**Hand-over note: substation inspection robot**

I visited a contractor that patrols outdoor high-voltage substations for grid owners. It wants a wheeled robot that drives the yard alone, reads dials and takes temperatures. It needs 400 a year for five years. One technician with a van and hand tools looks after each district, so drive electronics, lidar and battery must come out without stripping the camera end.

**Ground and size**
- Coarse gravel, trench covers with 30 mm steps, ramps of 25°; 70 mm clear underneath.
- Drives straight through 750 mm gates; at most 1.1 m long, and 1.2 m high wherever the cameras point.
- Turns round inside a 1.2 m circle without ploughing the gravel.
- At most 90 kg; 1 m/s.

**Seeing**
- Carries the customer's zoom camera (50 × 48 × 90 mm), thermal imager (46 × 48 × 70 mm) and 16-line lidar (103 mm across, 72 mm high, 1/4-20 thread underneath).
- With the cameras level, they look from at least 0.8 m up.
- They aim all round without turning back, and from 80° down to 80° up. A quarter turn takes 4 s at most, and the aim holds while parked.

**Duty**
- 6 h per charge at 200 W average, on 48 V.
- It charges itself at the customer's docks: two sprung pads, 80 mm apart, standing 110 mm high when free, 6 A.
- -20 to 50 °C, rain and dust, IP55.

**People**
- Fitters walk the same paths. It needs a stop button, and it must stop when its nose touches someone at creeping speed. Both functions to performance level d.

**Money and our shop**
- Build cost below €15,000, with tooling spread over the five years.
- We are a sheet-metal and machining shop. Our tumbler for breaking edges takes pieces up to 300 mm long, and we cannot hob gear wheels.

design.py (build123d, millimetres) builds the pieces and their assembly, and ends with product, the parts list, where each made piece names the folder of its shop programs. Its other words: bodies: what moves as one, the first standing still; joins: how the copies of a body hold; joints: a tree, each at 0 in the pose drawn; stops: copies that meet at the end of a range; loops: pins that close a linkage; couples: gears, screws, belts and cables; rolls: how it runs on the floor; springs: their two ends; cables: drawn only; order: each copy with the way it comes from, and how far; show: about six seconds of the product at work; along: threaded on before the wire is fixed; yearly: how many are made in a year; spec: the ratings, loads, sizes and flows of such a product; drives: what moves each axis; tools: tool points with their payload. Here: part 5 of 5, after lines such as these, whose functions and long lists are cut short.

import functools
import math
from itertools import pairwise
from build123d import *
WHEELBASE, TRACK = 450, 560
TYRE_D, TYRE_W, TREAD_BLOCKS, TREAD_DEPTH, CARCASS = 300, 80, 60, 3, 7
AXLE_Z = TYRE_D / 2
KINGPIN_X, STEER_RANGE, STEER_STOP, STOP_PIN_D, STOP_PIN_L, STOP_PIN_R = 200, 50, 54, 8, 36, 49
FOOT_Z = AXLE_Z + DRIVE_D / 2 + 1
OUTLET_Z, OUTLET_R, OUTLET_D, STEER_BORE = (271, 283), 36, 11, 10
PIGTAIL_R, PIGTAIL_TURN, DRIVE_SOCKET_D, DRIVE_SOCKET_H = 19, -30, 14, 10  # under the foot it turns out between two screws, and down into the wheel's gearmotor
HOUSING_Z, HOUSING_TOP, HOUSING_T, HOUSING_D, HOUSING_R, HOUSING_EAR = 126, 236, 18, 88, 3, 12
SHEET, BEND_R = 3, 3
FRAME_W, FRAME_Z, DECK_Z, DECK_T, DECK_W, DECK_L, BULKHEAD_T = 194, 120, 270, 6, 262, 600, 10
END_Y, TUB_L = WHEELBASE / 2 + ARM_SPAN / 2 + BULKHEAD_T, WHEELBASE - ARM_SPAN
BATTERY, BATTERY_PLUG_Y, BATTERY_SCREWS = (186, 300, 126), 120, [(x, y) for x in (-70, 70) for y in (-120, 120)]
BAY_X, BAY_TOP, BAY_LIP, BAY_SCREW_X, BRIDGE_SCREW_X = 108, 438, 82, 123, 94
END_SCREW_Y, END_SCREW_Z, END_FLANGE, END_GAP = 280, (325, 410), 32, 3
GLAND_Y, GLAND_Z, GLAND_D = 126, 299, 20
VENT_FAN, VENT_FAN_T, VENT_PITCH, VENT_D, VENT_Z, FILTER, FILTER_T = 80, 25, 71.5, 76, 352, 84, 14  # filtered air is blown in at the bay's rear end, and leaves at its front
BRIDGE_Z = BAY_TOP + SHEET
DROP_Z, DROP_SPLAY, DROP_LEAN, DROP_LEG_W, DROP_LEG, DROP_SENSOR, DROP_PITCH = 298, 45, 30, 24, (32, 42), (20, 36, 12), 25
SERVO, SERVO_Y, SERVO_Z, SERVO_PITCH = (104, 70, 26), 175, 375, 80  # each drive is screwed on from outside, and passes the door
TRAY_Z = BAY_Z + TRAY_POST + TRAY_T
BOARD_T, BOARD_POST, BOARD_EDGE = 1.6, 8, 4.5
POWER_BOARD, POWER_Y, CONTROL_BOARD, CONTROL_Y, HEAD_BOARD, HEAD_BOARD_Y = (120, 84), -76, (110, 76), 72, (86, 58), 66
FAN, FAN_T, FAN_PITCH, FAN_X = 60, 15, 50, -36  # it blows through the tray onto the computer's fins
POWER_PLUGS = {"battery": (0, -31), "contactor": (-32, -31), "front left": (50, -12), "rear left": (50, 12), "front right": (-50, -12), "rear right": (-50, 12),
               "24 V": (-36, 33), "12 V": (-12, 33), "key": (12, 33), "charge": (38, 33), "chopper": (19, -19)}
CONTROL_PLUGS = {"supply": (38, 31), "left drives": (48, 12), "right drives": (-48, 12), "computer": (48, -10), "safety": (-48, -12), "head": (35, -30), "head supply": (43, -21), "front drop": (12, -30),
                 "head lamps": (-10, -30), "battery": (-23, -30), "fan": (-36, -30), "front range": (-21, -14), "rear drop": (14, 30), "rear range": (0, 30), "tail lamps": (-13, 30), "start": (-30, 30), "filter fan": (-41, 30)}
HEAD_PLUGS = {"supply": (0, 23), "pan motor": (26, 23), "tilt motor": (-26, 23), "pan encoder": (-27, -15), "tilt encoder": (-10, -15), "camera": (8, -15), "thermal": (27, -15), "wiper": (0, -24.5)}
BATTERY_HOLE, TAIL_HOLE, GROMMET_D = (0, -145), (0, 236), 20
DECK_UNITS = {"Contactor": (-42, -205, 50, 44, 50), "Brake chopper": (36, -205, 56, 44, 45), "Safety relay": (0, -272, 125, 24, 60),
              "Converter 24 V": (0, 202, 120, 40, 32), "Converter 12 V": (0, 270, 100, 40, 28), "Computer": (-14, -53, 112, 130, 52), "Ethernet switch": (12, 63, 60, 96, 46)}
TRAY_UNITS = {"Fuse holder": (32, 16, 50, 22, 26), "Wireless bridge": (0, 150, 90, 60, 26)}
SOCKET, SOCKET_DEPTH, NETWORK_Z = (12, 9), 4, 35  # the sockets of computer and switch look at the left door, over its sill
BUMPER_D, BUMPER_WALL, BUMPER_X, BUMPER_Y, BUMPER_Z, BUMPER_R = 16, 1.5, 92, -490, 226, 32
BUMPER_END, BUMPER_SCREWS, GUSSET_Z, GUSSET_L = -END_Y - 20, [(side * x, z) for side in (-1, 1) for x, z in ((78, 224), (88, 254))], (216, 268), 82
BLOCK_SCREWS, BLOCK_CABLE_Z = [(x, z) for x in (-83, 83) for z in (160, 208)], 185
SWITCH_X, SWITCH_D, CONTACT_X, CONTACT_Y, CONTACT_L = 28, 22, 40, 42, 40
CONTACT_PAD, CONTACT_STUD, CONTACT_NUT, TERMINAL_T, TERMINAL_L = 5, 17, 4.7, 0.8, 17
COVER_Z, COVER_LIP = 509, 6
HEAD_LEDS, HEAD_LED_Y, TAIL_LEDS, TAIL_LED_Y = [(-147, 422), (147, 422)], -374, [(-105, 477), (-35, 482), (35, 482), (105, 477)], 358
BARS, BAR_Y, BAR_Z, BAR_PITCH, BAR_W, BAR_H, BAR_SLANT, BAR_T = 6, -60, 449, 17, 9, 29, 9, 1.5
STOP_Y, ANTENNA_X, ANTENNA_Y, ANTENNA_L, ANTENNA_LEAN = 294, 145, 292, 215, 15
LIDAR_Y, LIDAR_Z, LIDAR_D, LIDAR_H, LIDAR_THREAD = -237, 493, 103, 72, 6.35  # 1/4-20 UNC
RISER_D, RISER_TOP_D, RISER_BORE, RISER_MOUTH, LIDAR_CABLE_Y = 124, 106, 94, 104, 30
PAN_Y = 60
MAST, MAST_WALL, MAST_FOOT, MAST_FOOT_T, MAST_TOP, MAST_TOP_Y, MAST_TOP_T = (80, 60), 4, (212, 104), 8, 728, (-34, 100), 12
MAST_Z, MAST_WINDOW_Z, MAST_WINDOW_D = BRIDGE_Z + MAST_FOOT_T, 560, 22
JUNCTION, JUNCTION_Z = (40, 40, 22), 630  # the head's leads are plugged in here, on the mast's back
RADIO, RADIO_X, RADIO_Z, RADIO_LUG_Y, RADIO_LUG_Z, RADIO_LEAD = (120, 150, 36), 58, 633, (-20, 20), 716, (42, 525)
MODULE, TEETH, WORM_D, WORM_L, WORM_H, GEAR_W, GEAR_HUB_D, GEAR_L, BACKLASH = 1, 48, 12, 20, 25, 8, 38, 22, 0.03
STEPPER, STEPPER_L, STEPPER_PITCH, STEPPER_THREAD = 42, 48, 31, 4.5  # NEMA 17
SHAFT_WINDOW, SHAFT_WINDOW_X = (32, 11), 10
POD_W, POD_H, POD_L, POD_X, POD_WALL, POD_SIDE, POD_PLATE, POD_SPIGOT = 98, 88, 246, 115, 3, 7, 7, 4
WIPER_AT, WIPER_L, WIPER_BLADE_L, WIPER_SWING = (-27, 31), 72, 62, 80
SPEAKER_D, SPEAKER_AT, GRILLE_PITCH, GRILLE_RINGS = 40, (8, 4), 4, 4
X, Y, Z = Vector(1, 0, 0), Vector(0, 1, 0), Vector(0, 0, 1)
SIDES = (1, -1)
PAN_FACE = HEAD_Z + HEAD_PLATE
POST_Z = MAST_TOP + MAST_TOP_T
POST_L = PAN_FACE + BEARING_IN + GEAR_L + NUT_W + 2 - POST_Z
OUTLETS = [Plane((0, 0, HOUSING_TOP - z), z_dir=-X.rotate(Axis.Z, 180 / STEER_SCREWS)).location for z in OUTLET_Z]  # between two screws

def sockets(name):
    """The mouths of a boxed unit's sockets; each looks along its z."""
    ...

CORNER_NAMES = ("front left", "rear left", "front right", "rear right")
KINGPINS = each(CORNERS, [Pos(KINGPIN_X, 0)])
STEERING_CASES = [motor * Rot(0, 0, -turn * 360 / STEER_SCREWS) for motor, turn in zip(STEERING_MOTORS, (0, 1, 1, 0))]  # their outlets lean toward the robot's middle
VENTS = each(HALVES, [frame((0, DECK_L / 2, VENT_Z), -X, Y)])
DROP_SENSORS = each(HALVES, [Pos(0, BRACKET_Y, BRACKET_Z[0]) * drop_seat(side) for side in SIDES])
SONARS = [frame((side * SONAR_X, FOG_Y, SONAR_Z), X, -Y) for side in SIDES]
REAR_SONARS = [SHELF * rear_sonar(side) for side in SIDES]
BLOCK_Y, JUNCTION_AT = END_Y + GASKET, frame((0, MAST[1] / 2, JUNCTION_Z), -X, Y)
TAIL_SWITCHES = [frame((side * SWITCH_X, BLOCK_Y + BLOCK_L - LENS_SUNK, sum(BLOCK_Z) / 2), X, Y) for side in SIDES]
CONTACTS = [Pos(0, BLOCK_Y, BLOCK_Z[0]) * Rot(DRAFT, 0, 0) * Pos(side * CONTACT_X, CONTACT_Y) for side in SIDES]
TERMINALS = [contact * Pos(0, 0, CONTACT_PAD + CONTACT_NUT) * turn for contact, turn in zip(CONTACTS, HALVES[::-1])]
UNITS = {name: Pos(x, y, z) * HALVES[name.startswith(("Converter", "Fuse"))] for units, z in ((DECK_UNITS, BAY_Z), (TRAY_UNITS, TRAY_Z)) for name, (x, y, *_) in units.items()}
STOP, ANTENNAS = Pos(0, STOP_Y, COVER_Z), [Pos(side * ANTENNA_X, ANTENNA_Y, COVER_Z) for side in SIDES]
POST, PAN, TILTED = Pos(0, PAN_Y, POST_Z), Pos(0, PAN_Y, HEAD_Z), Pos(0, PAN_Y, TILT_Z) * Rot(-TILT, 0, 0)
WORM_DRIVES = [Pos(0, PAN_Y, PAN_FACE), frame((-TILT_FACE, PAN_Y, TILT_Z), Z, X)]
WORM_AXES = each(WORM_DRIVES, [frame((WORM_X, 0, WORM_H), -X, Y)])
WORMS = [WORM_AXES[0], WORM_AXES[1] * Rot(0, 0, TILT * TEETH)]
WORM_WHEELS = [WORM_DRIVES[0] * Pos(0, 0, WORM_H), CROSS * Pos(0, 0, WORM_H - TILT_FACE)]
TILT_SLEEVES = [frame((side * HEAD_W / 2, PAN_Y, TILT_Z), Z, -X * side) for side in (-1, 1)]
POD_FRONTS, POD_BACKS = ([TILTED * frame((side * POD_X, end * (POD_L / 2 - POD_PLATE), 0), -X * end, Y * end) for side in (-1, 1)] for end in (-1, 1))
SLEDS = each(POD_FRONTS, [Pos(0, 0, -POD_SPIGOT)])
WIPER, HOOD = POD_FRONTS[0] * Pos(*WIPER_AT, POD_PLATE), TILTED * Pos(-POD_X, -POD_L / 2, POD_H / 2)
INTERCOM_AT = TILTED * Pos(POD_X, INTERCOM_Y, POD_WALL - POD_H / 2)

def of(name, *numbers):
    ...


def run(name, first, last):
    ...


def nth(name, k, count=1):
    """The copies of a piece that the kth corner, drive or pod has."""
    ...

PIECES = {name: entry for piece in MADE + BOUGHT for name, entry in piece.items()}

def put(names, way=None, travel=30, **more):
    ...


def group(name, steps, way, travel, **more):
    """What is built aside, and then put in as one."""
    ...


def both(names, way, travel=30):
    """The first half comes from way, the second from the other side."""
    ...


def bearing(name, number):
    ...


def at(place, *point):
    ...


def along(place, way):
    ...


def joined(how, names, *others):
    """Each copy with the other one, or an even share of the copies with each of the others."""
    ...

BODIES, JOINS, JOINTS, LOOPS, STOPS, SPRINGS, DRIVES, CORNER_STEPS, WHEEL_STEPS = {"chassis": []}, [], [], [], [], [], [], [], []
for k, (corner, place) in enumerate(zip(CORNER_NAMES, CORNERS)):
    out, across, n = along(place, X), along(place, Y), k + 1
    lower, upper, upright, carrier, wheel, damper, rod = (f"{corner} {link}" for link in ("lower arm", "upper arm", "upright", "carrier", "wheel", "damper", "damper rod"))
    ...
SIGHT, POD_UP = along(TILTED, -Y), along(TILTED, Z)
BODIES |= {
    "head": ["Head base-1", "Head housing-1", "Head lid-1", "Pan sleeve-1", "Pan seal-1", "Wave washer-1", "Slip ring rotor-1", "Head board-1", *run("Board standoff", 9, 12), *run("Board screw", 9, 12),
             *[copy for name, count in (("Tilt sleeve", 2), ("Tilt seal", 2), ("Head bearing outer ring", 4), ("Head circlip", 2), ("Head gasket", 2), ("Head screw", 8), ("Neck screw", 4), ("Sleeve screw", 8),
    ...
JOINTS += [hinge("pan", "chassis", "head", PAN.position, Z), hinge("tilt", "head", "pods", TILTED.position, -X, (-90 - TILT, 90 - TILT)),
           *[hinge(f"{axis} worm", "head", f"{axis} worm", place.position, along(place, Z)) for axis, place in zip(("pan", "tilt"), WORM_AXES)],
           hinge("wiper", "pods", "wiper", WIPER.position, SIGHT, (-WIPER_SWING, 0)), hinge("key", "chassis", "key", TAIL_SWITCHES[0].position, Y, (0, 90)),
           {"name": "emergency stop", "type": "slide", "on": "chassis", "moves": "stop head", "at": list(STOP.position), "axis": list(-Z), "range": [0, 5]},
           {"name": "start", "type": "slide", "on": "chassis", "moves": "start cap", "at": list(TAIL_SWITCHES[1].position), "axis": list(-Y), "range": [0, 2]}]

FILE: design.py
DRIVES += [*[{"joint": axis, "by": of("Stepper motor", k + 1) + of("Stepper shaft", k + 1), "rated": 4, "peak": 8, "speed": 30} for k, axis in enumerate(("pan", "tilt"))],
           {"joint": "wiper", "by": ["Wiper gearmotor-1", "Wiper arm-1"], "rated": 0.2, "peak": 0.3, "speed": 120}]

# The mast is MIG welded, the bumper MAG. Windows and trim are bedded in elastic adhesive, the lenses in clear silicone, and the slip ring in its bore;
# the worms' outer rings, the encoder rings and the tilt wheel with its key are set in retaining compound
# Bushes, seals, caps, grommets and clinch nuts grip by their own oversize or knurl, and the tyres by their air; they are drawn at the size of their seats
# Seam sealer shuts the bay's seams, and putty its grommets round the cables. Sealant lies under the flanges of sleeves and pod hubs, and under the heads of screws that pass a wall of the head or the bay
JOINS += [
    ["Mast-1", "Mast foot-1", "weld"], ["Mast top-1", "Mast-1", "weld"], *joined("weld", of("Bumper leg", 1, 2), "Bumper bracket-1"), *joined("weld", of("Bumper leg", 1, 2), "Bumper-1"), ["Contact edge-1", "Bumper-1", "glue"],
    *joined("glue", run("Door spacer", 1, 16), *of("Bay wall", 1, 2)), *joined("press", run("Bridge nut", 1, 8), *of("Bay wall", 1, 2)), *joined("press", run("End nut", 1, 8), *of("Bay end", 1, 2)),
    *joined("press", run("Tray nut", 1, 4) + run("Fan nut", 1, 4) + run("Board nut", 1, 8), "Electronics tray-1"), *joined("press", run("Shell nut", 1, 8), *of("Shell bracket", 2, 1)), *joined("press", run("Shell nut", 9, 20), "Bridge-1"),
    *joined("press", run("Door nut", 1, 16), *of("Bay wall", 1, 2)), *joined("press", of("Stop post nut", 1, 2) + run("Riser nut", 1, 4), "Bridge-1"), *joined("press", of("Lidar dowel", 1, 2), "Lidar riser-1"),
    *joined("glue", of("Bay seal", 1, 2), *of("Bay end", 1, 2)), ["Block gasket-1", "Bulkhead-4", "glue"], *joined("press", of("Web dowel", 1, 3, 2, 4, 5, 7, 6, 8), *run("Frame web", 1, 4)),
    *joined("glue", ["Left lamp lens-1", "Right lamp lens-1", *of("Lamp", 1, 2), *of("Ultrasonic sensor", 1, 2)], "Nose-1"), *joined("glue", ["Tail lamp lens-1", *run("Lamp", 3, 6)], "Tail-1"),
    *joined("glue", run("Side bar", 1, 2 * BARS), "Front left panel-1", "Front right panel-1"),
    *joined("press", [*of("Head bearing outer ring", 1, 2), "Pan seal-1"], "Pan sleeve-1"), *joined("press", of("Tilt seal", 1, 2), *of("Tilt sleeve", 1, 2)),
    ["Post dowel-1", "Mast top-1", "press"], ["Key-1", "Pan post-1", "press"], ["Slip ring-1", "Pan post-1", "glue"], *joined("press", run("Key", 2, 4), "Tilt shaft-1"), ["Worm wheel-2", "Tilt shaft-1", "glue"], ["Intercom-1", "Thermal pod-1", "glue"],
    *joined("glue", of("Encoder ring", 1, 2), *of("Worm wheel", 1, 2)), *joined("glue", run("Worm bearing outer ring", 1, 4), *of("Worm bracket", 1, 2)), *joined("press", run("Worm bearing inner ring", 1, 4), *of("Worm", 1, 2)),
    *joined("glue", ["Camera window-1", "Wiper gearmotor-1"], "Camera front plate-1"), ["Thermal window-1", "Thermal front plate-1", "glue"],
    *joined("glue", ["Speaker-1", "Microphone-1"], "Thermal back plate-1"), ["Fill lamp-1", "Lamp hood-1", "glue"], ["Wiper blade-1", "Wiper arm-1", "glue"],
    *joined("press", run("Bumper grommet", 1, 4), "Bumper leg-1", "Bumper leg-2", "Bumper-1", "Bumper-1"), *joined("press", of("Shaft grommet", 1, 2), "Tilt shaft-1"), ["Lamp grommet-1", "Camera pod-1", "press"]]


def worm_drive(k):
    back = along(WORM_AXES[k], -Z)
    return [put(nth("Worm bracket", k)), put(bearing("Worm", 2 * k + 1), back, 80), put(nth("Worm", k), back, 80), put(bearing("Worm", 2 * k + 2), back), put(nth("Stepper motor", k) + nth("Stepper shaft", k), back),
            put(nth("Stepper screw", k, 4), -back, 80), put(nth("Worm set screw", k), along(WORMS[k], Y)), put(nth("Mesh screw", k), along(WORM_DRIVES[k], X))]


def worm_wheel(k):
    return [put(nth("Worm wheel", k)), put(nth("Encoder ring", k), along(WORM_WHEELS[k], -Z))]


def tilt_sleeve(k):
    inward = along(TILT_SLEEVES[k], Z)
    return [put(nth("Tilt sleeve", k)), put(nth("Head circlip", k), inward), *[put("Wave washer-1", inward)] * k, put(bearing("Head", k + 3), inward), put(nth("Tilt seal", k), -inward)]


def pod(k, name, sensor, on_front, on_back, on_top):
    """Its back is shut last, once the leads from the shaft are plugged in."""
    inward = X * SIDES[k]
    sled = [put(nth("Camera sled", k)), put(sensor, POD_UP), put(nth("Camera screw", k, 2), -POD_UP)]
    front = [put(f"{name} front plate-1"), put(f"{name} window-1", SIGHT), *on_front, *group(f"{name} sled", sled, -SIGHT, 30), put(nth("Sled screw", k, 2), -SIGHT, 120)]
    steps = [put(f"{name} pod-1"), put(nth("Pod hub", k), inward), put(nth("Pod hub screw", k, 4), inward), *on_top, put(nth("Pod gasket", k), SIGHT), *group(f"{name} front", front, SIGHT, 130),
             put(nth("Pod screw", k, 4), SIGHT)]
    return [*group(f"{name} pod", steps, -inward, 40), put(nth("Hub set screw", k), POD_UP, 80),
            put(nth("Pod gasket", k + 2), -SIGHT), *group(f"{name} back", [put(f"{name} back plate-1"), *[put(names, SIGHT) for names in on_back]], -SIGHT, 40), put(nth("Pod screw", k + 2, 4), -SIGHT)]


def axle_box(k):
    """Two bulkheads, dowelled and screwed to their webs."""
    steps = [put(of("Bulkhead", 2 * k + 1))]
    for web, dowel in ((2 * k + 1, 4 * k + 1), (2 * k + 2, 4 * k + 2)):
        steps += group(f"web {web}", [put(of("Frame web", web)), *both(of("Web dowel", dowel, dowel + 2), -Y)], Y, 30)
    return group(f"axle box {k + 1}", [*steps, put(of("Bulkhead", 2 * k + 2), Y), *both(nth("Web screw", k, 8), -Y)], -Z, 30)


def bay_wall(k):
    out = X * SIDES[k]
    return group(f"bay wall {k + 1}", [put(nth("Bay wall", k)), put(nth("Door nut", k, 8), -out), put(nth("Door spacer", k, 8), out), put(nth("Bridge nut", k, 4), -Z), put(nth("Cable gland", k, 2), out), put(nth("Gland nut", k, 2), -out),
                                       put(nth("Servo drive", k, 2), -out, 40), put(nth("Servo screw", k, 4), out, 40)], out, 60)


def bay_end(k):
    out, left = Y * SIDES[k], X * SIDES[k]
    end = [put(nth("Bay end", k)), put(nth("Bay seal", k), -out, 40), *both(nth("End nut", k, 4), -left), put(of("Bay grommet", k + 4), -out), put(nth("Air filter", k), out)]
    end += [put(run("Outlet screw", 1, 4), -out, 50)] if k else [put("Filter fan-1", -out, 40), put(run("Inlet screw", 1, 4), -out, 50)]
    bracket = [put(nth("Shell bracket", k)), put(nth("Shell nut", 1 - k, 4), -out), put(nth("Drop sensor", k, 2), -out)]
    bracket += [put(nth("Sensor screw", sensor, 2), along(DROP_SENSORS[sensor], -Z)) for sensor in (2 * k, 2 * k + 1)]
    return [*group(f"bay end {k + 1}", end, out, 40), *group(f"shell bracket {k + 1}", bracket, out, 40), *both(nth("End screw", k, 4), left)]


def side_steps(k, hand):
    out = X * SIDES[k]
    return [put(nth("Door gasket", k), path=[list(out * 24), [0, 0, -22], list(out * 60)]), put(nth("Service door", k), path=[list(out * 20), [0, 0, -22], list(out * 60)]), put(nth("Door screw", k, 8), out, 50),
            *group(f"{hand} panel", [put(f"Front {hand} panel-1"), put(nth("Side bar", k, BARS), out)], out, 80), put(f"Rear {hand} panel-1", out, 80), put(nth("Shell screw", k + 2, 4), out, 70)]


TILT_STEPS = [
    put("Head housing-1"), *group("right sleeve", tilt_sleeve(0), -X, 30), put(nth("Sleeve screw", 0, 4), -X), *group("tilt wheel", worm_wheel(1), None, 0, path=[[3, 0, 0], [0, 0, 100]]),
    *group("tilt shaft", [put("Tilt shaft-1"), put("Key-2", -POD_UP)], X, 150), *group("left sleeve", tilt_sleeve(1), X, 50), put(nth("Sleeve screw", 1, 4), X), put(of("Key", 3, 4), -POD_UP), *both(of("Shaft grommet", 1, 2), -X),
    put("Encoder reader-2", -Z, 100), put(run("Tilt reader screw", 1, 2), -X), *group("tilt drive", worm_drive(1), Z, 80), put(run("Tilt bracket screw", 1, 2), -X)]
HEAD_STEPS = [
    put("Pan sleeve-1"), put(bearing("Head", 1), -Z), put("Pan spacer-1", Z), put(bearing("Head", 2), Z), put("Pan seal-1", -Z), put("Head base-1", Z), put(run("Neck screw", 1, 4), Z), put("Pan post-1", -Z, 80),
    put("Key-1", X), *group("pan wheel", worm_wheel(0), Z, 40), put("Post nut-1", Z), put(["Slip ring-1", "Slip ring rotor-1"], Z), put("Encoder reader-1", -X), put(run("Pan reader screw", 1, 2), -Z),
    *group("pan drive", worm_drive(0), X, 50), put(run("Pan bracket screw", 1, 2), -Z), put(run("Board standoff", 9, 12), Z), put("Head board-1", Z), put(run("Board screw", 9, 12), Z),
    put("Head gasket-1", Z, 80), *group("tilt", TILT_STEPS, Z, 80), put(nth("Head screw", 0, 4), -Z),
    *pod(0, "Camera", "Zoom camera-1", [put("Wiper gearmotor-1", -SIGHT), *group("wiper", [put("Wiper arm-1"), put("Wiper blade-1", -SIGHT)], SIGHT, 30)],
         [run("Heater standoff", 1, 4), "Pod fan heater-1", run("Heater screw", 1, 4)],
         [put("Lamp grommet-1", POD_UP), *group("lamp", [put("Lamp hood-1"), put("Fill lamp-1", SIGHT)], POD_UP, 30), put(run("Hood screw", 1, 2), POD_UP)]),
    *pod(1, "Thermal", "Thermal imager-1", [], ["Speaker-1", "Microphone-1"], [put("Intercom-1", -SIGHT, 80)]), put("Head gasket-2", Z), put("Head lid-1", Z), put(nth("Head screw", 1, 4), Z)]
TUB_STEPS = [put("Battery tub-1"), put("Battery-1", Z, 160), put(run("Battery screw", 1, 4), -Z)]
TRAY_STEPS = [put("Electronics tray-1"), put(run("Tray nut", 1, 4) + run("Fan nut", 1, 4) + run("Board nut", 1, 8), -Z), put([f"{name}-1" for name in (*TRAY_UNITS, "Bay fan")], Z),
              put(run("Unit screw", 15, 18) + run("Fan screw", 1, 4), Z, 60), put(run("Board standoff", 1, 8), Z), put(["Power board-1", "Controller board-1"], Z), put(run("Board screw", 1, 8), Z)]
BRIDGE_STEPS = [put("Bridge-1"), *both(run("Shell nut", 9, 16), -X), put(run("Shell nut", 17, 20), -Z), put(run("Bay grommet", 1, 3), Z), put(of("Stop post nut", 1, 2) + run("Riser nut", 1, 4), -Z), put(of("Stop post", 1, 2), Z)]
LIDAR_STEPS = [put("Lidar riser-1"), put(of("Lidar dowel", 1, 2), Z), put(["Lidar-1", "Lidar window-1"], Z), put("Lidar screw-1", -Z, 70)]
SHELF_STEPS = [put("Sonar shelf-1"), put(of("Rear ultrasonic sensor", 1, 2), -Z), put(run("Sensor screw", 9, 12), Z)]
BLOCK_STEPS = [put("Tail block-1"), put(of("Charging pin", 1, 2), along(CONTACTS[0], -Z)),
               *[put(names, along(CONTACTS[0], Z), 15) for names in (of("Charging pin nut", 1, 2), of("Charging terminal", 1, 2), of("Charging pin nut", 3, 4))], put(["Key switch-1", "Switch key-1"], Y, 40), put(["Start button-1", "Start button cap-1"], Y, 40), put(of("Switch nut", 1, 2), -Y, 80)]
COVER_STEPS = [put("Top cover-1"), put(["Emergency stop button-1", "Emergency stop head-1"], Z, 40), put("Switch nut-3", -Z, 40), put(of("Whip antenna", 1, 2), Z), put(of("Antenna nut", 1, 2), -Z)]
ORDER = [
    put("Deck-1"), *axle_box(0), *axle_box(1), put(run("Deck screw", 1, 8), Z), put(of("Deck grommet", 1, 2), Z), put([f"{name}-1" for name in DECK_UNITS], Z), put(run("Unit screw", 1, 14), Z, 70),
    put(run("Tray standoff", 1, 4), Z), *group("tray", TRAY_STEPS, Z, 30), put(run("Tray screw", 1, 4), Z, 60),
    *bay_wall(0), *bay_wall(1), put(run("Bay screw", 1, 4), Z), *CORNER_STEPS, put(run("Clevis screw", 1, 8), Z), put(of("Side rail", 1, 2), -Z), put(run("Rail screw", 1, 4), Z),
    *group("battery", TUB_STEPS, -Z, 160), *both(run("Tub screw", 1, 8), X), put(run("Tub screw", 9, 12), -Z), put("Block grommet-1", Y), put("Block gasket-1", Y),
    *group("bumper", [put("Bumper bracket-1"), put(of("Bumper leg", 1, 2), -Y, 80), put("Bumper-1", -Y), put(of("Bumper grommet", 1, 2), None, path=[[0, 7, 0], [0, 0, 60]]), put(of("Bumper grommet", 3, 4), Y), put("Contact edge-1", -Y)], -Y, 30), put(run("Bumper screw", 1, 4), -Y), *group("tail block", BLOCK_STEPS, Y, 30), put(run("Block screw", 1, 4), Y, 80),
    *group("shelf", SHELF_STEPS, Y, 90), put(of("Shelf screw", 1, 2), Y, 80), *group("bridge", BRIDGE_STEPS, Z, 50), put(run("Bridge screw", 1, 4), Z),
    *group("mast", [put("Mast foot-1"), put("Mast-1", Z), put("Mast top-1", Z), put("Post dowel-1", Z)], Z, 30), put(run("Mast screw", 1, 4), Z), put("Head junction-1", Y), put(of("Junction screw", 1, 2), Y),
    *group("top cover", COVER_STEPS, None, 0, path=[[0, 0, 110], [0, 43, 0], [0, 0, 300]]), put(nth("Shell screw", 4, 4), Z, 80),
    put("Pedestal cover-1", path=[[0, -40, 0], [0, 0, 300]]), put(nth("Pedestal screw", 0, 4), -Y, 80), *group("head", HEAD_STEPS, None, 0, path=[[0, 0, 7], [0, 60, 0], [0, 0, 60]]), put(run("Post screw", 1, 4), -Z),
    put("Pedestal back-1", Y, 110), put(nth("Pedestal screw", 1, 4), Y, 70), put(of("Radio standoff", 1, 2), X), put("Radio box-1", X), put(of("Radio screw", 1, 2), X),
    # What follows comes off for service, and leaves bridge, top cover and head in place
    *group("lidar", LIDAR_STEPS, Z, 80), put(run("Riser screw", 1, 4), Z, 130), *bay_end(0), *bay_end(1),
    *group("nose", [put("Nose-1"), put(of("Lamp", 1, 2), Y), put(["Left lamp lens-1", "Right lamp lens-1"], -Y), put(of("Ultrasonic sensor", 1, 2), -Y, 60)], -Y, 240), put(nth("Shell screw", 0, 4), -Y, 100),
    *group("tail", [put("Tail-1"), put(run("Lamp", 3, 6), -Y), put("Tail lamp lens-1", Y)], Y, 180), put(nth("Shell screw", 1, 4), Y, 90),
    *side_steps(0, "left"), *side_steps(1, "right"), *WHEEL_STEPS]  # the doors are shut last, when all leads are plugged in


def cable(d, *way, finish="black rubber"):
    """Points along its way; a body's name says what carries the points after it."""
    body, points = "chassis", []
    for step in way:
        if isinstance(step, str):
            body = step
        else:
            points.append((body, Vector(step)))
    heading = lambda k: (points[min(k + 1, len(points) - 1)][1] - points[max(k - 1, 0)][1]).normalized()
    return {"d": d, "finish": finish, "through": [[body, list(point), list(heading(k))] for k, (body, point) in enumerate(points)]}


def socket(name, k, straight=6):
    """The floor of a unit's kth socket, and the end of its plug."""
    return within(UNITS[name] * sockets(name)[k], *[(0, 0, out) for out in (-SOCKET_DEPTH, *[straight - 8] * (straight > 16), straight)])


def network(name, k):
    return socket(name, k, 28)


def plug(plugs, name, y, z=TRAY_Z, aside=0):
    return [(plugs[name][0] + aside, y + plugs[name][1], z + BOARD_POST + BOARD_T + up) for up in (0, 12)]


def power(name, aside=0):
    return plug(POWER_PLUGS, name, POWER_Y, aside=aside)


def control(name, aside=0):
    return plug(CONTROL_PLUGS, name, CONTROL_Y, aside=aside)


def head_plug(name):
    return plug(HEAD_PLUGS, name, PAN_Y + HEAD_BOARD_Y, PAN_FACE)


def within(place, *points):
    return [at(place, *point) for point in points]


def back(points):
    return points[::-1]


def drive_end(side, end, level, outer=False):
    """A socket in a servo drive's end: supply, CAN and safe torque off, from below upward."""
    way = 1 if outer else -1
    return [(side * 98, end * (SERVO_Y + way * (SERVO[0] / 2 + out)), SERVO_Z + 20 * (level - 1)) for out in (-SOCKET_DEPTH, 6)]


def corner_cables(k, corner):
    """The drive's supply, and its two motors' leads, which arch from the gland to the steering joint and only follow the bump. The wheel's goes on from the hollow shaft, and turns with the carrier."""
    side, end = SIDES[k // 2], SIDES[1 - k % 2]
    here = lambda *points: [(side * x, end * y, z) for x, y, z in points]
    port = lambda y: here(*[(98, SERVO_Y + y, SERVO_Z - SERVO[1] / 2 - out) for out in (-SOCKET_DEPTH, 4)])
    gland = lambda up: here(*[(BAY_X + out, GLAND_Y, GLAND_Z + up) for out in (-8, 0, 12, 20)])
    outlet = lambda level: within(STEERING_CASES[k] * OUTLETS[level], *[(0, 0, OUTLET_R + out) for out in (2, 0)])
    turns = [(PIGTAIL_R * math.cos(a), PIGTAIL_R * math.sin(a)) for a in map(math.radians, range(0, 91, 15))]
    level = FOOT_Z - 5.5
    pigtail = [(0, PIGTAIL_R - a, level + PIGTAIL_R - b) for a, b in turns] + [(0, PIGTAIL_R + b, level - PIGTAIL_R + a) for a, b in turns[1:]]
    supply = here((59, 77, 390), (84, 69, 388), (99, 86, 362)) if end < 0 else here((54, -47, 398), (65, 15, 394), (88, 84, 359))
    return [cable(5, *power(corner), *supply, *back(drive_end(side, end, 0))),
            cable(6, *port(10), *here((85, 180, 292), (59, 156, 281), (68, 129, 283)), *gland(-3.2), *here((142, 129, 296), (150, 137, 298), (153, 149, 299), (153, 170, 294)), f"{corner} upright", *here((153, 190, 280), (157, 203, 274)), *outlet(0)),
            cable(6, f"{corner} carrier", *within(KINGPINS[k] * Rot(0, 0, PIGTAIL_TURN), (0, 0, HOUSING_TOP - 9), (0, 0, level + PIGTAIL_R + 4), *pigtail, (0, 2 * PIGTAIL_R, AXLE_Z + DRIVE_SOCKET_H))),
            cable(5, *port(-10), *here((88, 165, 316), (76, 149, 306), (82, 132, 303)), *gland(3.2), *here((142, 129, 303), (150, 137, 306), (153, 149, 308), (153, 171, 305)), f"{corner} upright", *here((153, 190, 292), (157, 203, 285)), *outlet(1))]


def side_cables(side, hand):
    """CAN enters a side's rear drive, and safe torque off its front one; both are looped on to the other, over the door."""
    here = lambda *points: [(side * x, y, z) for x, y, z in points]
    link = lambda level, half, **more: cable(4, *drive_end(side, -1, level), *here(*[(x, -y, z) for x, y, z in half], *back(half)), *back(drive_end(side, 1, level)), **more)
    return [cable(4, *control(f"{hand} drives"), *here((51, 102, 395), (60, 199, 389), (64, 248, 380), (86, 255, 377)), *back(drive_end(side, 1, 1, outer=True))),
            link(1, [(95, 96, 383), (92, 50, 410)]), link(2, [(100, 96, 402), (102, 50, 420)], finish=YELLOW),
            cable(4, *socket("Safety relay", 9 * (side > 0)), *here((60, -274, 372), (80, -268, 392), (95, -250, 395)), *back(drive_end(side, -1, 2, outer=True)), finish=YELLOW)]


def from_the_battery(x, y, wide):
    """Along the battery's top in a loop, which lets the tub down to the floor, and up through the deck."""
    z = FRAME_Z + BATTERY[2] + 7
    return [(wide, BATTERY_PLUG_Y - 12, z), (wide + 8, 88, z), (wide + 55, 35, z), (wide - 55, -40, z), (wide - 12, -98, z), (x, BATTERY_HOLE[1] + y + 15, z - 1), *[(x, BATTERY_HOLE[1] + y, DECK_Z + up) for up in (-3, 10)]]


def up_the_mast(x, y, to):
    """From under the bridge, and out of the mast's window to the head's junction."""
    wall = MAST[1] / 2
    return [(x, y, BAY_TOP - 8), (x, y, MAST_Z + 10), (x, y - 4, MAST_WINDOW_Z - 30), (x, wall - 2, MAST_WINDOW_Z - y), (to, wall + 18, MAST_WINDOW_Z + 22), (to, wall + 12, JUNCTION_Z - JUNCTION[1] / 2)]


def from_the_tail(x, up):
    """Through the last bulkhead and up through the deck."""
    return [(x, END_Y + 4, BLOCK_CABLE_Z + up), (x, END_Y - 18, BLOCK_CABLE_Z + up), (x, TAIL_HOLE[1] + 4 + up, 212), (x, TAIL_HOLE[1] + up, 255), (x, TAIL_HOLE[1] + up, 296)]


def through_the_bay_end(end, x, z):
    return [(x, end * (DECK_L / 2 + 10), END_SCREW_Z[1] + z), (x, end * (DECK_L / 2 - 12), END_SCREW_Z[1] + z)]


def through_the_rear_grommet(x, y):
    return [(x, STOP_Y - 50 + y, BRIDGE_Z + 8), (x, STOP_Y - 50 + y, BAY_TOP - 8)]


def through_the_shaft(side, y):
    """Into the tilt shaft's window, and out at one end."""
    return within(TILTED, (SHAFT_WINDOW_X - side * 3, y, -17), (SHAFT_WINDOW_X + side * 7, y, -4), (SHAFT_WINDOW_X + side * 22, y, 0), (side * 70, y, 0), (side * 84, y, 0))


# Rails: battery 48 V 30 Ah -> 40 A fuse -> power board. Its motor bus, 48 V 28 A rated and 64 A for a moment, passes the contactor and a 15 A fuse to each servo drive.
#   The brake chopper hangs on the bus behind the contactor, and takes what the drives feed back while the battery is full or cut off: 100 W, and 430 W for a stop.
#   The key switch feeds two converters: 24 V 6 A (computer, safety relay, the head's drives) and 12 V 5 A (controller board, fans, switch, the head's logic and cameras).
#   Lidar and wireless bridge take 12 V over their Ethernet leads from the switch, and the radio box from the bridge.
#   The charging pins, 6 A, reach the battery through two diodes and a fuse on the power board. Plugs that differ in voltage or pins differ in shape.
# Wheel gearmotor (11 A at peak), its encoder and brake: channel 1 of the corner's servo drive, on one hybrid lead. Steering gearmotor (5 A), its encoder and brake: channel 2.
# The drives and the battery, which reports charge, current and temperature, hang on the controller board's CAN bus.
#   Drop and ultrasonic sensors of both ends, start button, lamps and fans have plugs on that board, and it talks to the computer by RS-485.
#   With something within 1 m the robot creeps at 0.1 m/s, and forward it steers by 5 deg at most, except on the spot. It backs no faster, and halts at an echo within 0.3 m, or on docking at one that is nearer than the dock.
# Stop button and contact edge each have two channels of the safety relay. Either opens the yellow leads to all four drives: safe torque off, which also cuts the eight brakes' coils, whatever the bus holds.
#   The stop button drops the contactor as well, and cuts the head's 24 V, and with it pan, tilt and wiper. Only the start button resets it, and only while the contactor's mirror contact shows it open.
#   The edge resets by itself once it is free; to creep off, the controller board starts the relay's override of 5 s through an optocoupler. It reads both states. Computer and cameras stay on.
# Head: 24 V 1.9 A (3 A fuse, two ways each for feed and return), 12 V 1 A (2 A fuse), CAN and Ethernet pass the junction and the slip ring; both fuses are on the controller board.
#   The head board drives both steppers (1.5 A), the wiper, the fill lamp, and the fan heater with the heated window, and reads the three encoders.
#   Speaker and microphone hang on the intercom, which passes 12 V and Ethernet on to the thermal imager.
RED, BLUE, YELLOW = "red rubber", "blue rubber", "yellow rubber"
CABLES = [
    cable(5, *from_the_battery(3.5, 2, 8), (14, -143, 321), (22, -137, 353), (40, -68, 396), (46, -31, 378), (43, -14, 358), *back(socket("Fuse holder", 0)), finish=RED),
    cable(5, *from_the_battery(-3.5, 2, -8), (23, -145, 380), (6, -122, 397), *back(power("battery", -3.6))),
    cable(3, *from_the_battery(0, -3.5, 0), (-10, -147, 360), (-17, -120, 402), (-23, 20, 393), *back(control("battery"))),
    cable(5, *socket("Fuse holder", 1), (22, -11, 357), (22, -35, 375), (9, -62, 394), (5, -94, 386), *back(power("battery", 3.6)), finish=RED),
    *[cable(5, *socket("Contactor", k), (-48 + 18 * k, -151, 314), (-42 + 13 * k, -150, 377), (-38 + 9 * k, -124, 388), *back(power("contactor", 7.2 * k - 3.6)), finish=RED) for k in (0, 1)],
    cable(4, *socket("Brake chopper", 0), (25, -154, 308), (27, -140, 379), (22, -109, 386), *back(power("chopper"))),
    *[cable(3, *socket("Safety relay", 1 + k), (-43 + 12 * k, -260, 360), (-47 + 13 * k, -222, 356), *back(socket("Contactor", 2 + k))) for k in (0, 1)],  # the coil, and the mirror contact
    *[lead for k, corner in enumerate(CORNER_NAMES) for lead in corner_cables(k, corner)],
    *side_cables(1, "left"), *side_cables(-1, "right"),
    cable(4, *power("24 V"), (-47, -35, 384), (-79, -15, 381), (-88, 67, 312), (-42, 150, 294), *back(socket("Converter 24 V", 3))),
    cable(4, *power("12 V"), (-21, -28, 393), (-49, 109, 406), (-47, 201, 364), (-37, 227, 320), (-31, 231, 296), *back(socket("Converter 12 V", 3))),
    cable(4, *socket("Converter 24 V", 0), (44, 140, 284), (80, 96, 283), (90, 20, 286), (84, -2, 306), *back(socket("Computer", 3))),
    cable(4, *socket("Converter 24 V", 2), (-20, 150, 284), (-60, 100, 283), (-84, 20, 283), (-84, -150, 282), (-86, -226, 300), (-62, -242, 366), (-28, -262, 374), *back(socket("Safety relay", 3))),
    cable(4, *socket("Safety relay", 8), (42, -253, 381), (44, -110, 412), (48, 33, 396), *back(control("head supply"))),
    cable(4, *socket("Converter 12 V", 0), (31, 230, 296), (36, 224, 320), (43, 191, 391), (39, 116, 383), *back(control("supply"))),
    cable(4, *socket("Converter 12 V", 1), (11, 234, 294), (18, 214, 321), (40, 140, 324), (74, 108, 320), (70, 89, 314), *back(socket("Ethernet switch", 4))),
    cable(2, *control("fan"), (-22, 33, 405), *[(FAN_X, FAN / 2 - 1, TRAY_Z + FAN_T + up) for up in (6, 0)]),
    cable(2, *control("filter fan"), (-42, 122, 380), (-44, 240, 384), *within(VENTS[0], *[(VENT_FAN / 2 - 3, 26, -SHEET - VENT_FAN_T - out) for out in (6, 0)])),
    cable(6, *control("head"), (27, 35, 385), (-1, 9, 404), *up_the_mast(-3.5, 0, -10)),
    cable(5, *network("Ethernet switch", 2), (93, 53, 322), (102, 47, 364), (55, 22, 404), (15, 2, 414), *up_the_mast(3.5, 0, 10), finish=BLUE),
    *[cable(5, *within(JUNCTION_AT, *[(-side * 10, JUNCTION[1] / 2 + out, JUNCTION[2] / 2 - 3) for out in (-4, 4)]), (side * 7, 48, 688),
            *[(side * 3, PAN_Y, z) for z in (MAST_TOP - 6, POST_Z, POST_Z + POST_L - 22)], finish=finish) for side, finish in zip(SIDES, (BLUE, "black rubber"))],
    cable(4, *network("Computer", 2), (94, -13, 318), (93, 16, 318), *back(network("Ethernet switch", 0)), finish=BLUE),
    cable(4, *control("computer"), (52, 50, 382), (71, 3, 384), (86, -35, 332), (68, -42, 313), *back(socket("Computer", 1))),
    cable(4, *network("Ethernet switch", 3), (93, 81, 317), (92, 113, 332), (31, 202, 327), (9, 213, 342), *back(socket("Wireless bridge", 1)), finish=BLUE),
    cable(5, *network("Ethernet switch", 1), (91, 35, 303), (102, 7, 288), (84, -60, 282), (50, -112, 288), (44, -160, 326), (22, -192, 379), *[(0, LIDAR_Y + LIDAR_CABLE_Y, z) for z in (BAY_TOP - 16, BRIDGE_Z + 2)],
          *within(Pos(0, LIDAR_Y, BRIDGE_Z), (19, 26, 19), (33, -3, 24), (-1, -40, 24), (-26, -4, 13), (-9, 24, 21)), *[(0, LIDAR_Y + LIDAR_CABLE_Y, LIDAR_Z - down) for down in (8, 0)]),  # its loop lets the riser lift
    cable(3, *control("safety"), (-50, 40, 388), (-46, -110, 404), (-4, -214, 380), (24, -258, 366), *back(socket("Safety relay", 7))),
    cable(4, (0, STOP_Y, COVER_Z - 34), (-4, 284, 468), (-15, 264, 467), (-10, 250, 459), *through_the_rear_grommet(0, 4), (-23, 237, 410), (-66, 150, 416), (-60, -150, 412), (-24, -226, 392), (-8, -262, 370), *back(socket("Safety relay", 4))),
    cable(3, (BUMPER_X, BUMPER_Y - BUMPER_D / 2, BUMPER_Z),
          (BUMPER_X, BUMPER_Y + BUMPER_R, BUMPER_Z), (BUMPER_X, BUMPER_Y + 2 * BUMPER_R, BUMPER_Z), (BUMPER_X, BUMPER_END - 30, BUMPER_Z), (BUMPER_X, BUMPER_END - 4, BUMPER_Z), (88, -290, 237), (81, -301, 262), (24, -324, 384),
          *through_the_bay_end(-1, 0, -4.5), (3, -274, 384), *back(socket("Safety relay", 5))),
    *[cable(3, at(ANTENNAS[k], 0, 0, -12), (side * 142, 290, 484), (side * 110, 276, 466), (side * 15, 246, 460), *through_the_rear_grommet(side * 4.5, 0), (side * 12, 235, 404), (side * 20, 204, 360),
            *back(socket("Wireless bridge", 2 - 2 * k))) for k, side in enumerate(SIDES)],
    cable(4, (76, 0, RADIO_Z - 83), (76, 5, 538), (78, 24, 527), (70, 39, RADIO_LEAD[1]), (56, *RADIO_LEAD), (44, 43, 523), (30, 39, 510), (22, 54, 474), (6, 203, 466), (0, 236, 459), *through_the_rear_grommet(0, 0),
          (3, 235, 404), (-2, 172, 385), at(UNITS["Wireless bridge"], 0, 0, 26)),
    *[cable(2.5, (side * 147, HEAD_LED_Y + 8, 422), (side * 146, HEAD_LED_Y + 16, 423), (side * 131, -343, 437), (side * 105, -334, 440), (side * 8, -329, 430), *through_the_bay_end(-1, side * 1.5, 5),
            (side * 2 - 8, -191, 405), (side * 2 - 10, -57, 414), (side * 2 - 10, 24, 386), *back(control("head lamps", side))) for side in SIDES],
    *[cable(2.5, at(sonar, 0, 0, 0), at(sonar, 0, 0, -8), (side * 78, -387, 356), (side * 30, -340, 398), *through_the_bay_end(-1, side * 4.5, 2.5),
            (side * 2 - 18, -185, 432), (side * 2 - 28, -60, 425), (side * 2 - 26, 40, 396), *back(control("front range", side))) for side, sonar in zip(SIDES, SONARS)],
    *[cable(2.5, at(sonar, 0, 0, 0), at(sonar, 0, 0, -5), (side * 22, 314, 233), (side * 20, 310, 246), (side * 18, 319, 304), (side * 16, 326, 396), *through_the_bay_end(1, side * 3, 4),
            (side * 3 - 20, 240, 396), (side * 2, 126, 390), *back(control("rear range", side * 2))) for side, sonar in zip(SIDES, REAR_SONARS)],
    *[cable(2.5, (side * 105, TAIL_LED_Y - 8, 477), (side * 100, 340, 476), (side * 70, 334, 476), (side * 42, 340, 480), (side * 37, TAIL_LED_Y - 8, 482)) for side in SIDES],
    *[cable(2.5, (side * 33, TAIL_LED_Y - 8, 482), (side * 33, 338, 480), (side * 28, 270, 466), (side * 8, 244, 464), *through_the_rear_grommet(side * 2, -4.5), (side * 2 - 8, 220, 414), (side * 2 - 10, 120, 390),
            *back(control("tail lamps", side))) for side in SIDES],

    *[cable(3, *within(sensor, *[(0, -DROP_SENSOR[1] / 2 - out, DROP_SENSOR[2] / 2) for out in (0, 8)]), (side * 13, end * 358, 310), (side * 6, end * 332, 388), *through_the_bay_end(end, side * 4, -1.5),
            (side * 2 + 16, end * 210, 402), (side * 2 + 16, CONTROL_Y + end * 50, 388), *back(control("rear drop" if end > 0 else "front drop", side * 2)))
      for sensor, (side, end) in zip(DROP_SENSORS, ((1, 1), (-1, 1), (-1, -1), (1, -1)))],
    cable(4, at(TAIL_SWITCHES[0], 0, 0, -34), (SWITCH_X - 2, 321, 185), (9, 302, 188), *from_the_tail(3, 3), (12, 231, 372), (9, 146, 414), (23, -26, 398), *back(power("key"))),
    cable(3, at(TAIL_SWITCHES[1], 0, 0, -34), (2 - SWITCH_X, 318, 185), (-8, 302, 188), *from_the_tail(-3, 3), (-26, 214, 370), (-32, 120, 386), *back(control("start"))),
    cable(2, at(TAIL_SWITCHES[1], 0, 5, -34), (2 - SWITCH_X, 318, 181), (-17, 300, 183), *from_the_tail(-5.5, -0.5), (-24, 214, 324), (-50, 140, 326), (-50, 30, 333), (-50, -104, 332), (-50, -164, 340), (8, -252, 360),
          *back(socket("Safety relay", 6))),
    *[cable(3.5, at(TERMINALS[k], TERMINAL_L, 0, 2.6), (side * 14, 326, 165), (side * 6, 316, 168), (side * 8, 302, 171), *from_the_tail(side * 2.5, -3.5), (30 + side * 3, 199, 376), (28 + side * 3, 120, 404), (36 + side * 2, -22, 392),
            *back(power("charge", side * 2)), finish=finish) for k, (side, finish) in enumerate(zip(SIDES, (RED, "black rubber")))],
    cable(5, "head", (0, PAN_Y, POST_Z + POST_L + 10), (-5, 70, 856), (-10, 88, 860), (-8, 128, 848), (-1, 145, 829), *back(head_plug("supply"))),
    cable(4, "head", at(WORM_AXES[0], 0, STEPPER / 2, -72), (37, -3, 851), (42, 20, 858), (44, 100, 850), (30, 142, 833), *back(head_plug("pan motor"))),
    cable(4, "head", at(WORM_AXES[1], STEPPER / 2, 0, -72), (-28, 136, 880), *back(head_plug("tilt motor"))),
    cable(3, "head", (-36, 66, PAN_FACE + 18), (-36, 74, 820), (-32, 94, 828), *back(head_plug("pan encoder"))),
    cable(3, "head", at(WORM_DRIVES[1], -34, -11, 10), (-41, 82, 864), (-18, 106, 836), *back(head_plug("tilt encoder"))),
    # The pods' three leads lie in bows, which give them the length for the whole tilt
    cable(4.5, "head", *head_plug("camera"), (39, 103, 842), (39, 59, 854), "pods", *through_the_shaft(-1, -2.3), *within(TILTED, (-93, 8, -3), (-107, 32, 0), (-124, 30, 2)), *within(SLEDS[0], *[(-15, 0, -z) for z in (122, 112)])),
    cable(4, "head", *head_plug("wiper"), (19, 106, 856), (39, 86, 866), (29, 63, 876), "pods", *through_the_shaft(-1, 2.3), *within(TILTED, (-96, 14, 5), (-108, 36, 19), (-132, 37, 26), (-141, 4, 31)), at(WIPER, 0, 0, -POD_PLATE - 34)),
    cable(4.5, "head", *head_plug("thermal"), (30, 91, 849), (14, 53, 846), (2, 44, 861), "pods", *through_the_shaft(1, 0), *within(TILTED, (102, 12, 2), (112, 42, 2)), *within(INTERCOM_AT, *[(0, -16, z) for z in (26, 16, 13)])),
    cable(4, "pods", *within(SLEDS[1], *[(10, 14, -z) for z in (92, 110)]), *within(TILTED, (120, 54, 6)), *within(INTERCOM_AT, *[(0, 0, z) for z in (28, 16, 13)])),
    # The heater's, the window's and the lamp's cores branch off at the wiper's plug
    *[cable(2, "pods", at(WIPER, 4, 0, -POD_PLATE - 34), *within(SLEDS[0], *way)) for way in (
        [(-23, 31, -60), (-18, 30, -125), (0, 0, -180), (0, -5, -199)], [(-22, 36, -45), (-10, 31, -48), (-1, 31, -40), (0, 28, -21), (0, 37, -14), (0, 47, -14), (0, 55, -9), (0, 57, -1)])],
    cable(1.5, "pods", at(WIPER, 0, -4, -POD_PLATE - 34), *within(SLEDS[0], (-28, 26, -35), (-32, 19, -38), (-32, 12, -31), (-25, 10, -12), *[(-21, 9.5, z) for z in (0, 4, 8)])),
    *[cable(2, "pods", *within(INTERCOM_AT, *[(x / 8, 16, z) for z in (9, 16, 22)]), *within(SLEDS[1], (x / 2, rise, -208), (x, y, -depth)))
      for x, y, rise, depth in ((-SPEAKER_AT[0], SPEAKER_AT[1], -4, 220), (22, -26, -14, 227.5))]]

ON_THE_SPOT = {f"{corner} steering": turn * math.degrees(math.atan(WHEELBASE / 2 / KINGPIN_X)) for corner, turn in zip(CORNER_NAMES, (-1, 1, 1, -1))}
product = {
    "name": "Substation inspection robot", "yearly": 400, "pieces": PIECES, "bodies": BODIES, "joins": JOINS, "joints": JOINTS, "loops": LOOPS, "stops": STOPS, "springs": SPRINGS, "drives": DRIVES,
    "couples": [{"follows": f"{axis} worm", "drive": axis, "ratio": TEETH, "between": nth("Worm", k) + nth("Worm wheel", k)} for k, axis in enumerate(("pan", "tilt"))],
    "rolls": {"along": list(-Y), "wheels": [[f"{corner} wheel", f"Tyre-{k + 1}"] for k, corner in enumerate(CORNER_NAMES)]},
    "tools": [{"on": "Camera front plate-1", "at": at(POD_FRONTS[0], 0, 0, POD_PLATE), "payload_kg": 0}],  # it carries nothing but its cameras, which are among the pieces
    "cables": CABLES, "order": ORDER,
    "show": [{"move": {"roll": 500}, "seconds": 1.5}, {"move": {"pan": 70, "tilt": 30}, "seconds": 1.2}, {"move": {"wiper": -WIPER_SWING}, "seconds": 0.4}, {"move": {"wiper": 0}, "seconds": 0.4},
             {"move": {"pan": -70, "tilt": -45}, "seconds": 1.5}, {"move": {"pan": 0, "tilt": 0, **ON_THE_SPOT}, "seconds": 1.2}],
    "spec": {"size": [TRACK + TYRE_W, 980, None], "grams": 70000, "volts": 48, "watts": 200, "ip": 55, "hot": {"Pod fan heater-1": 60}, "run_hours": 6, "use": "vehicle, outdoor", "celsius": [-20, 50]}}
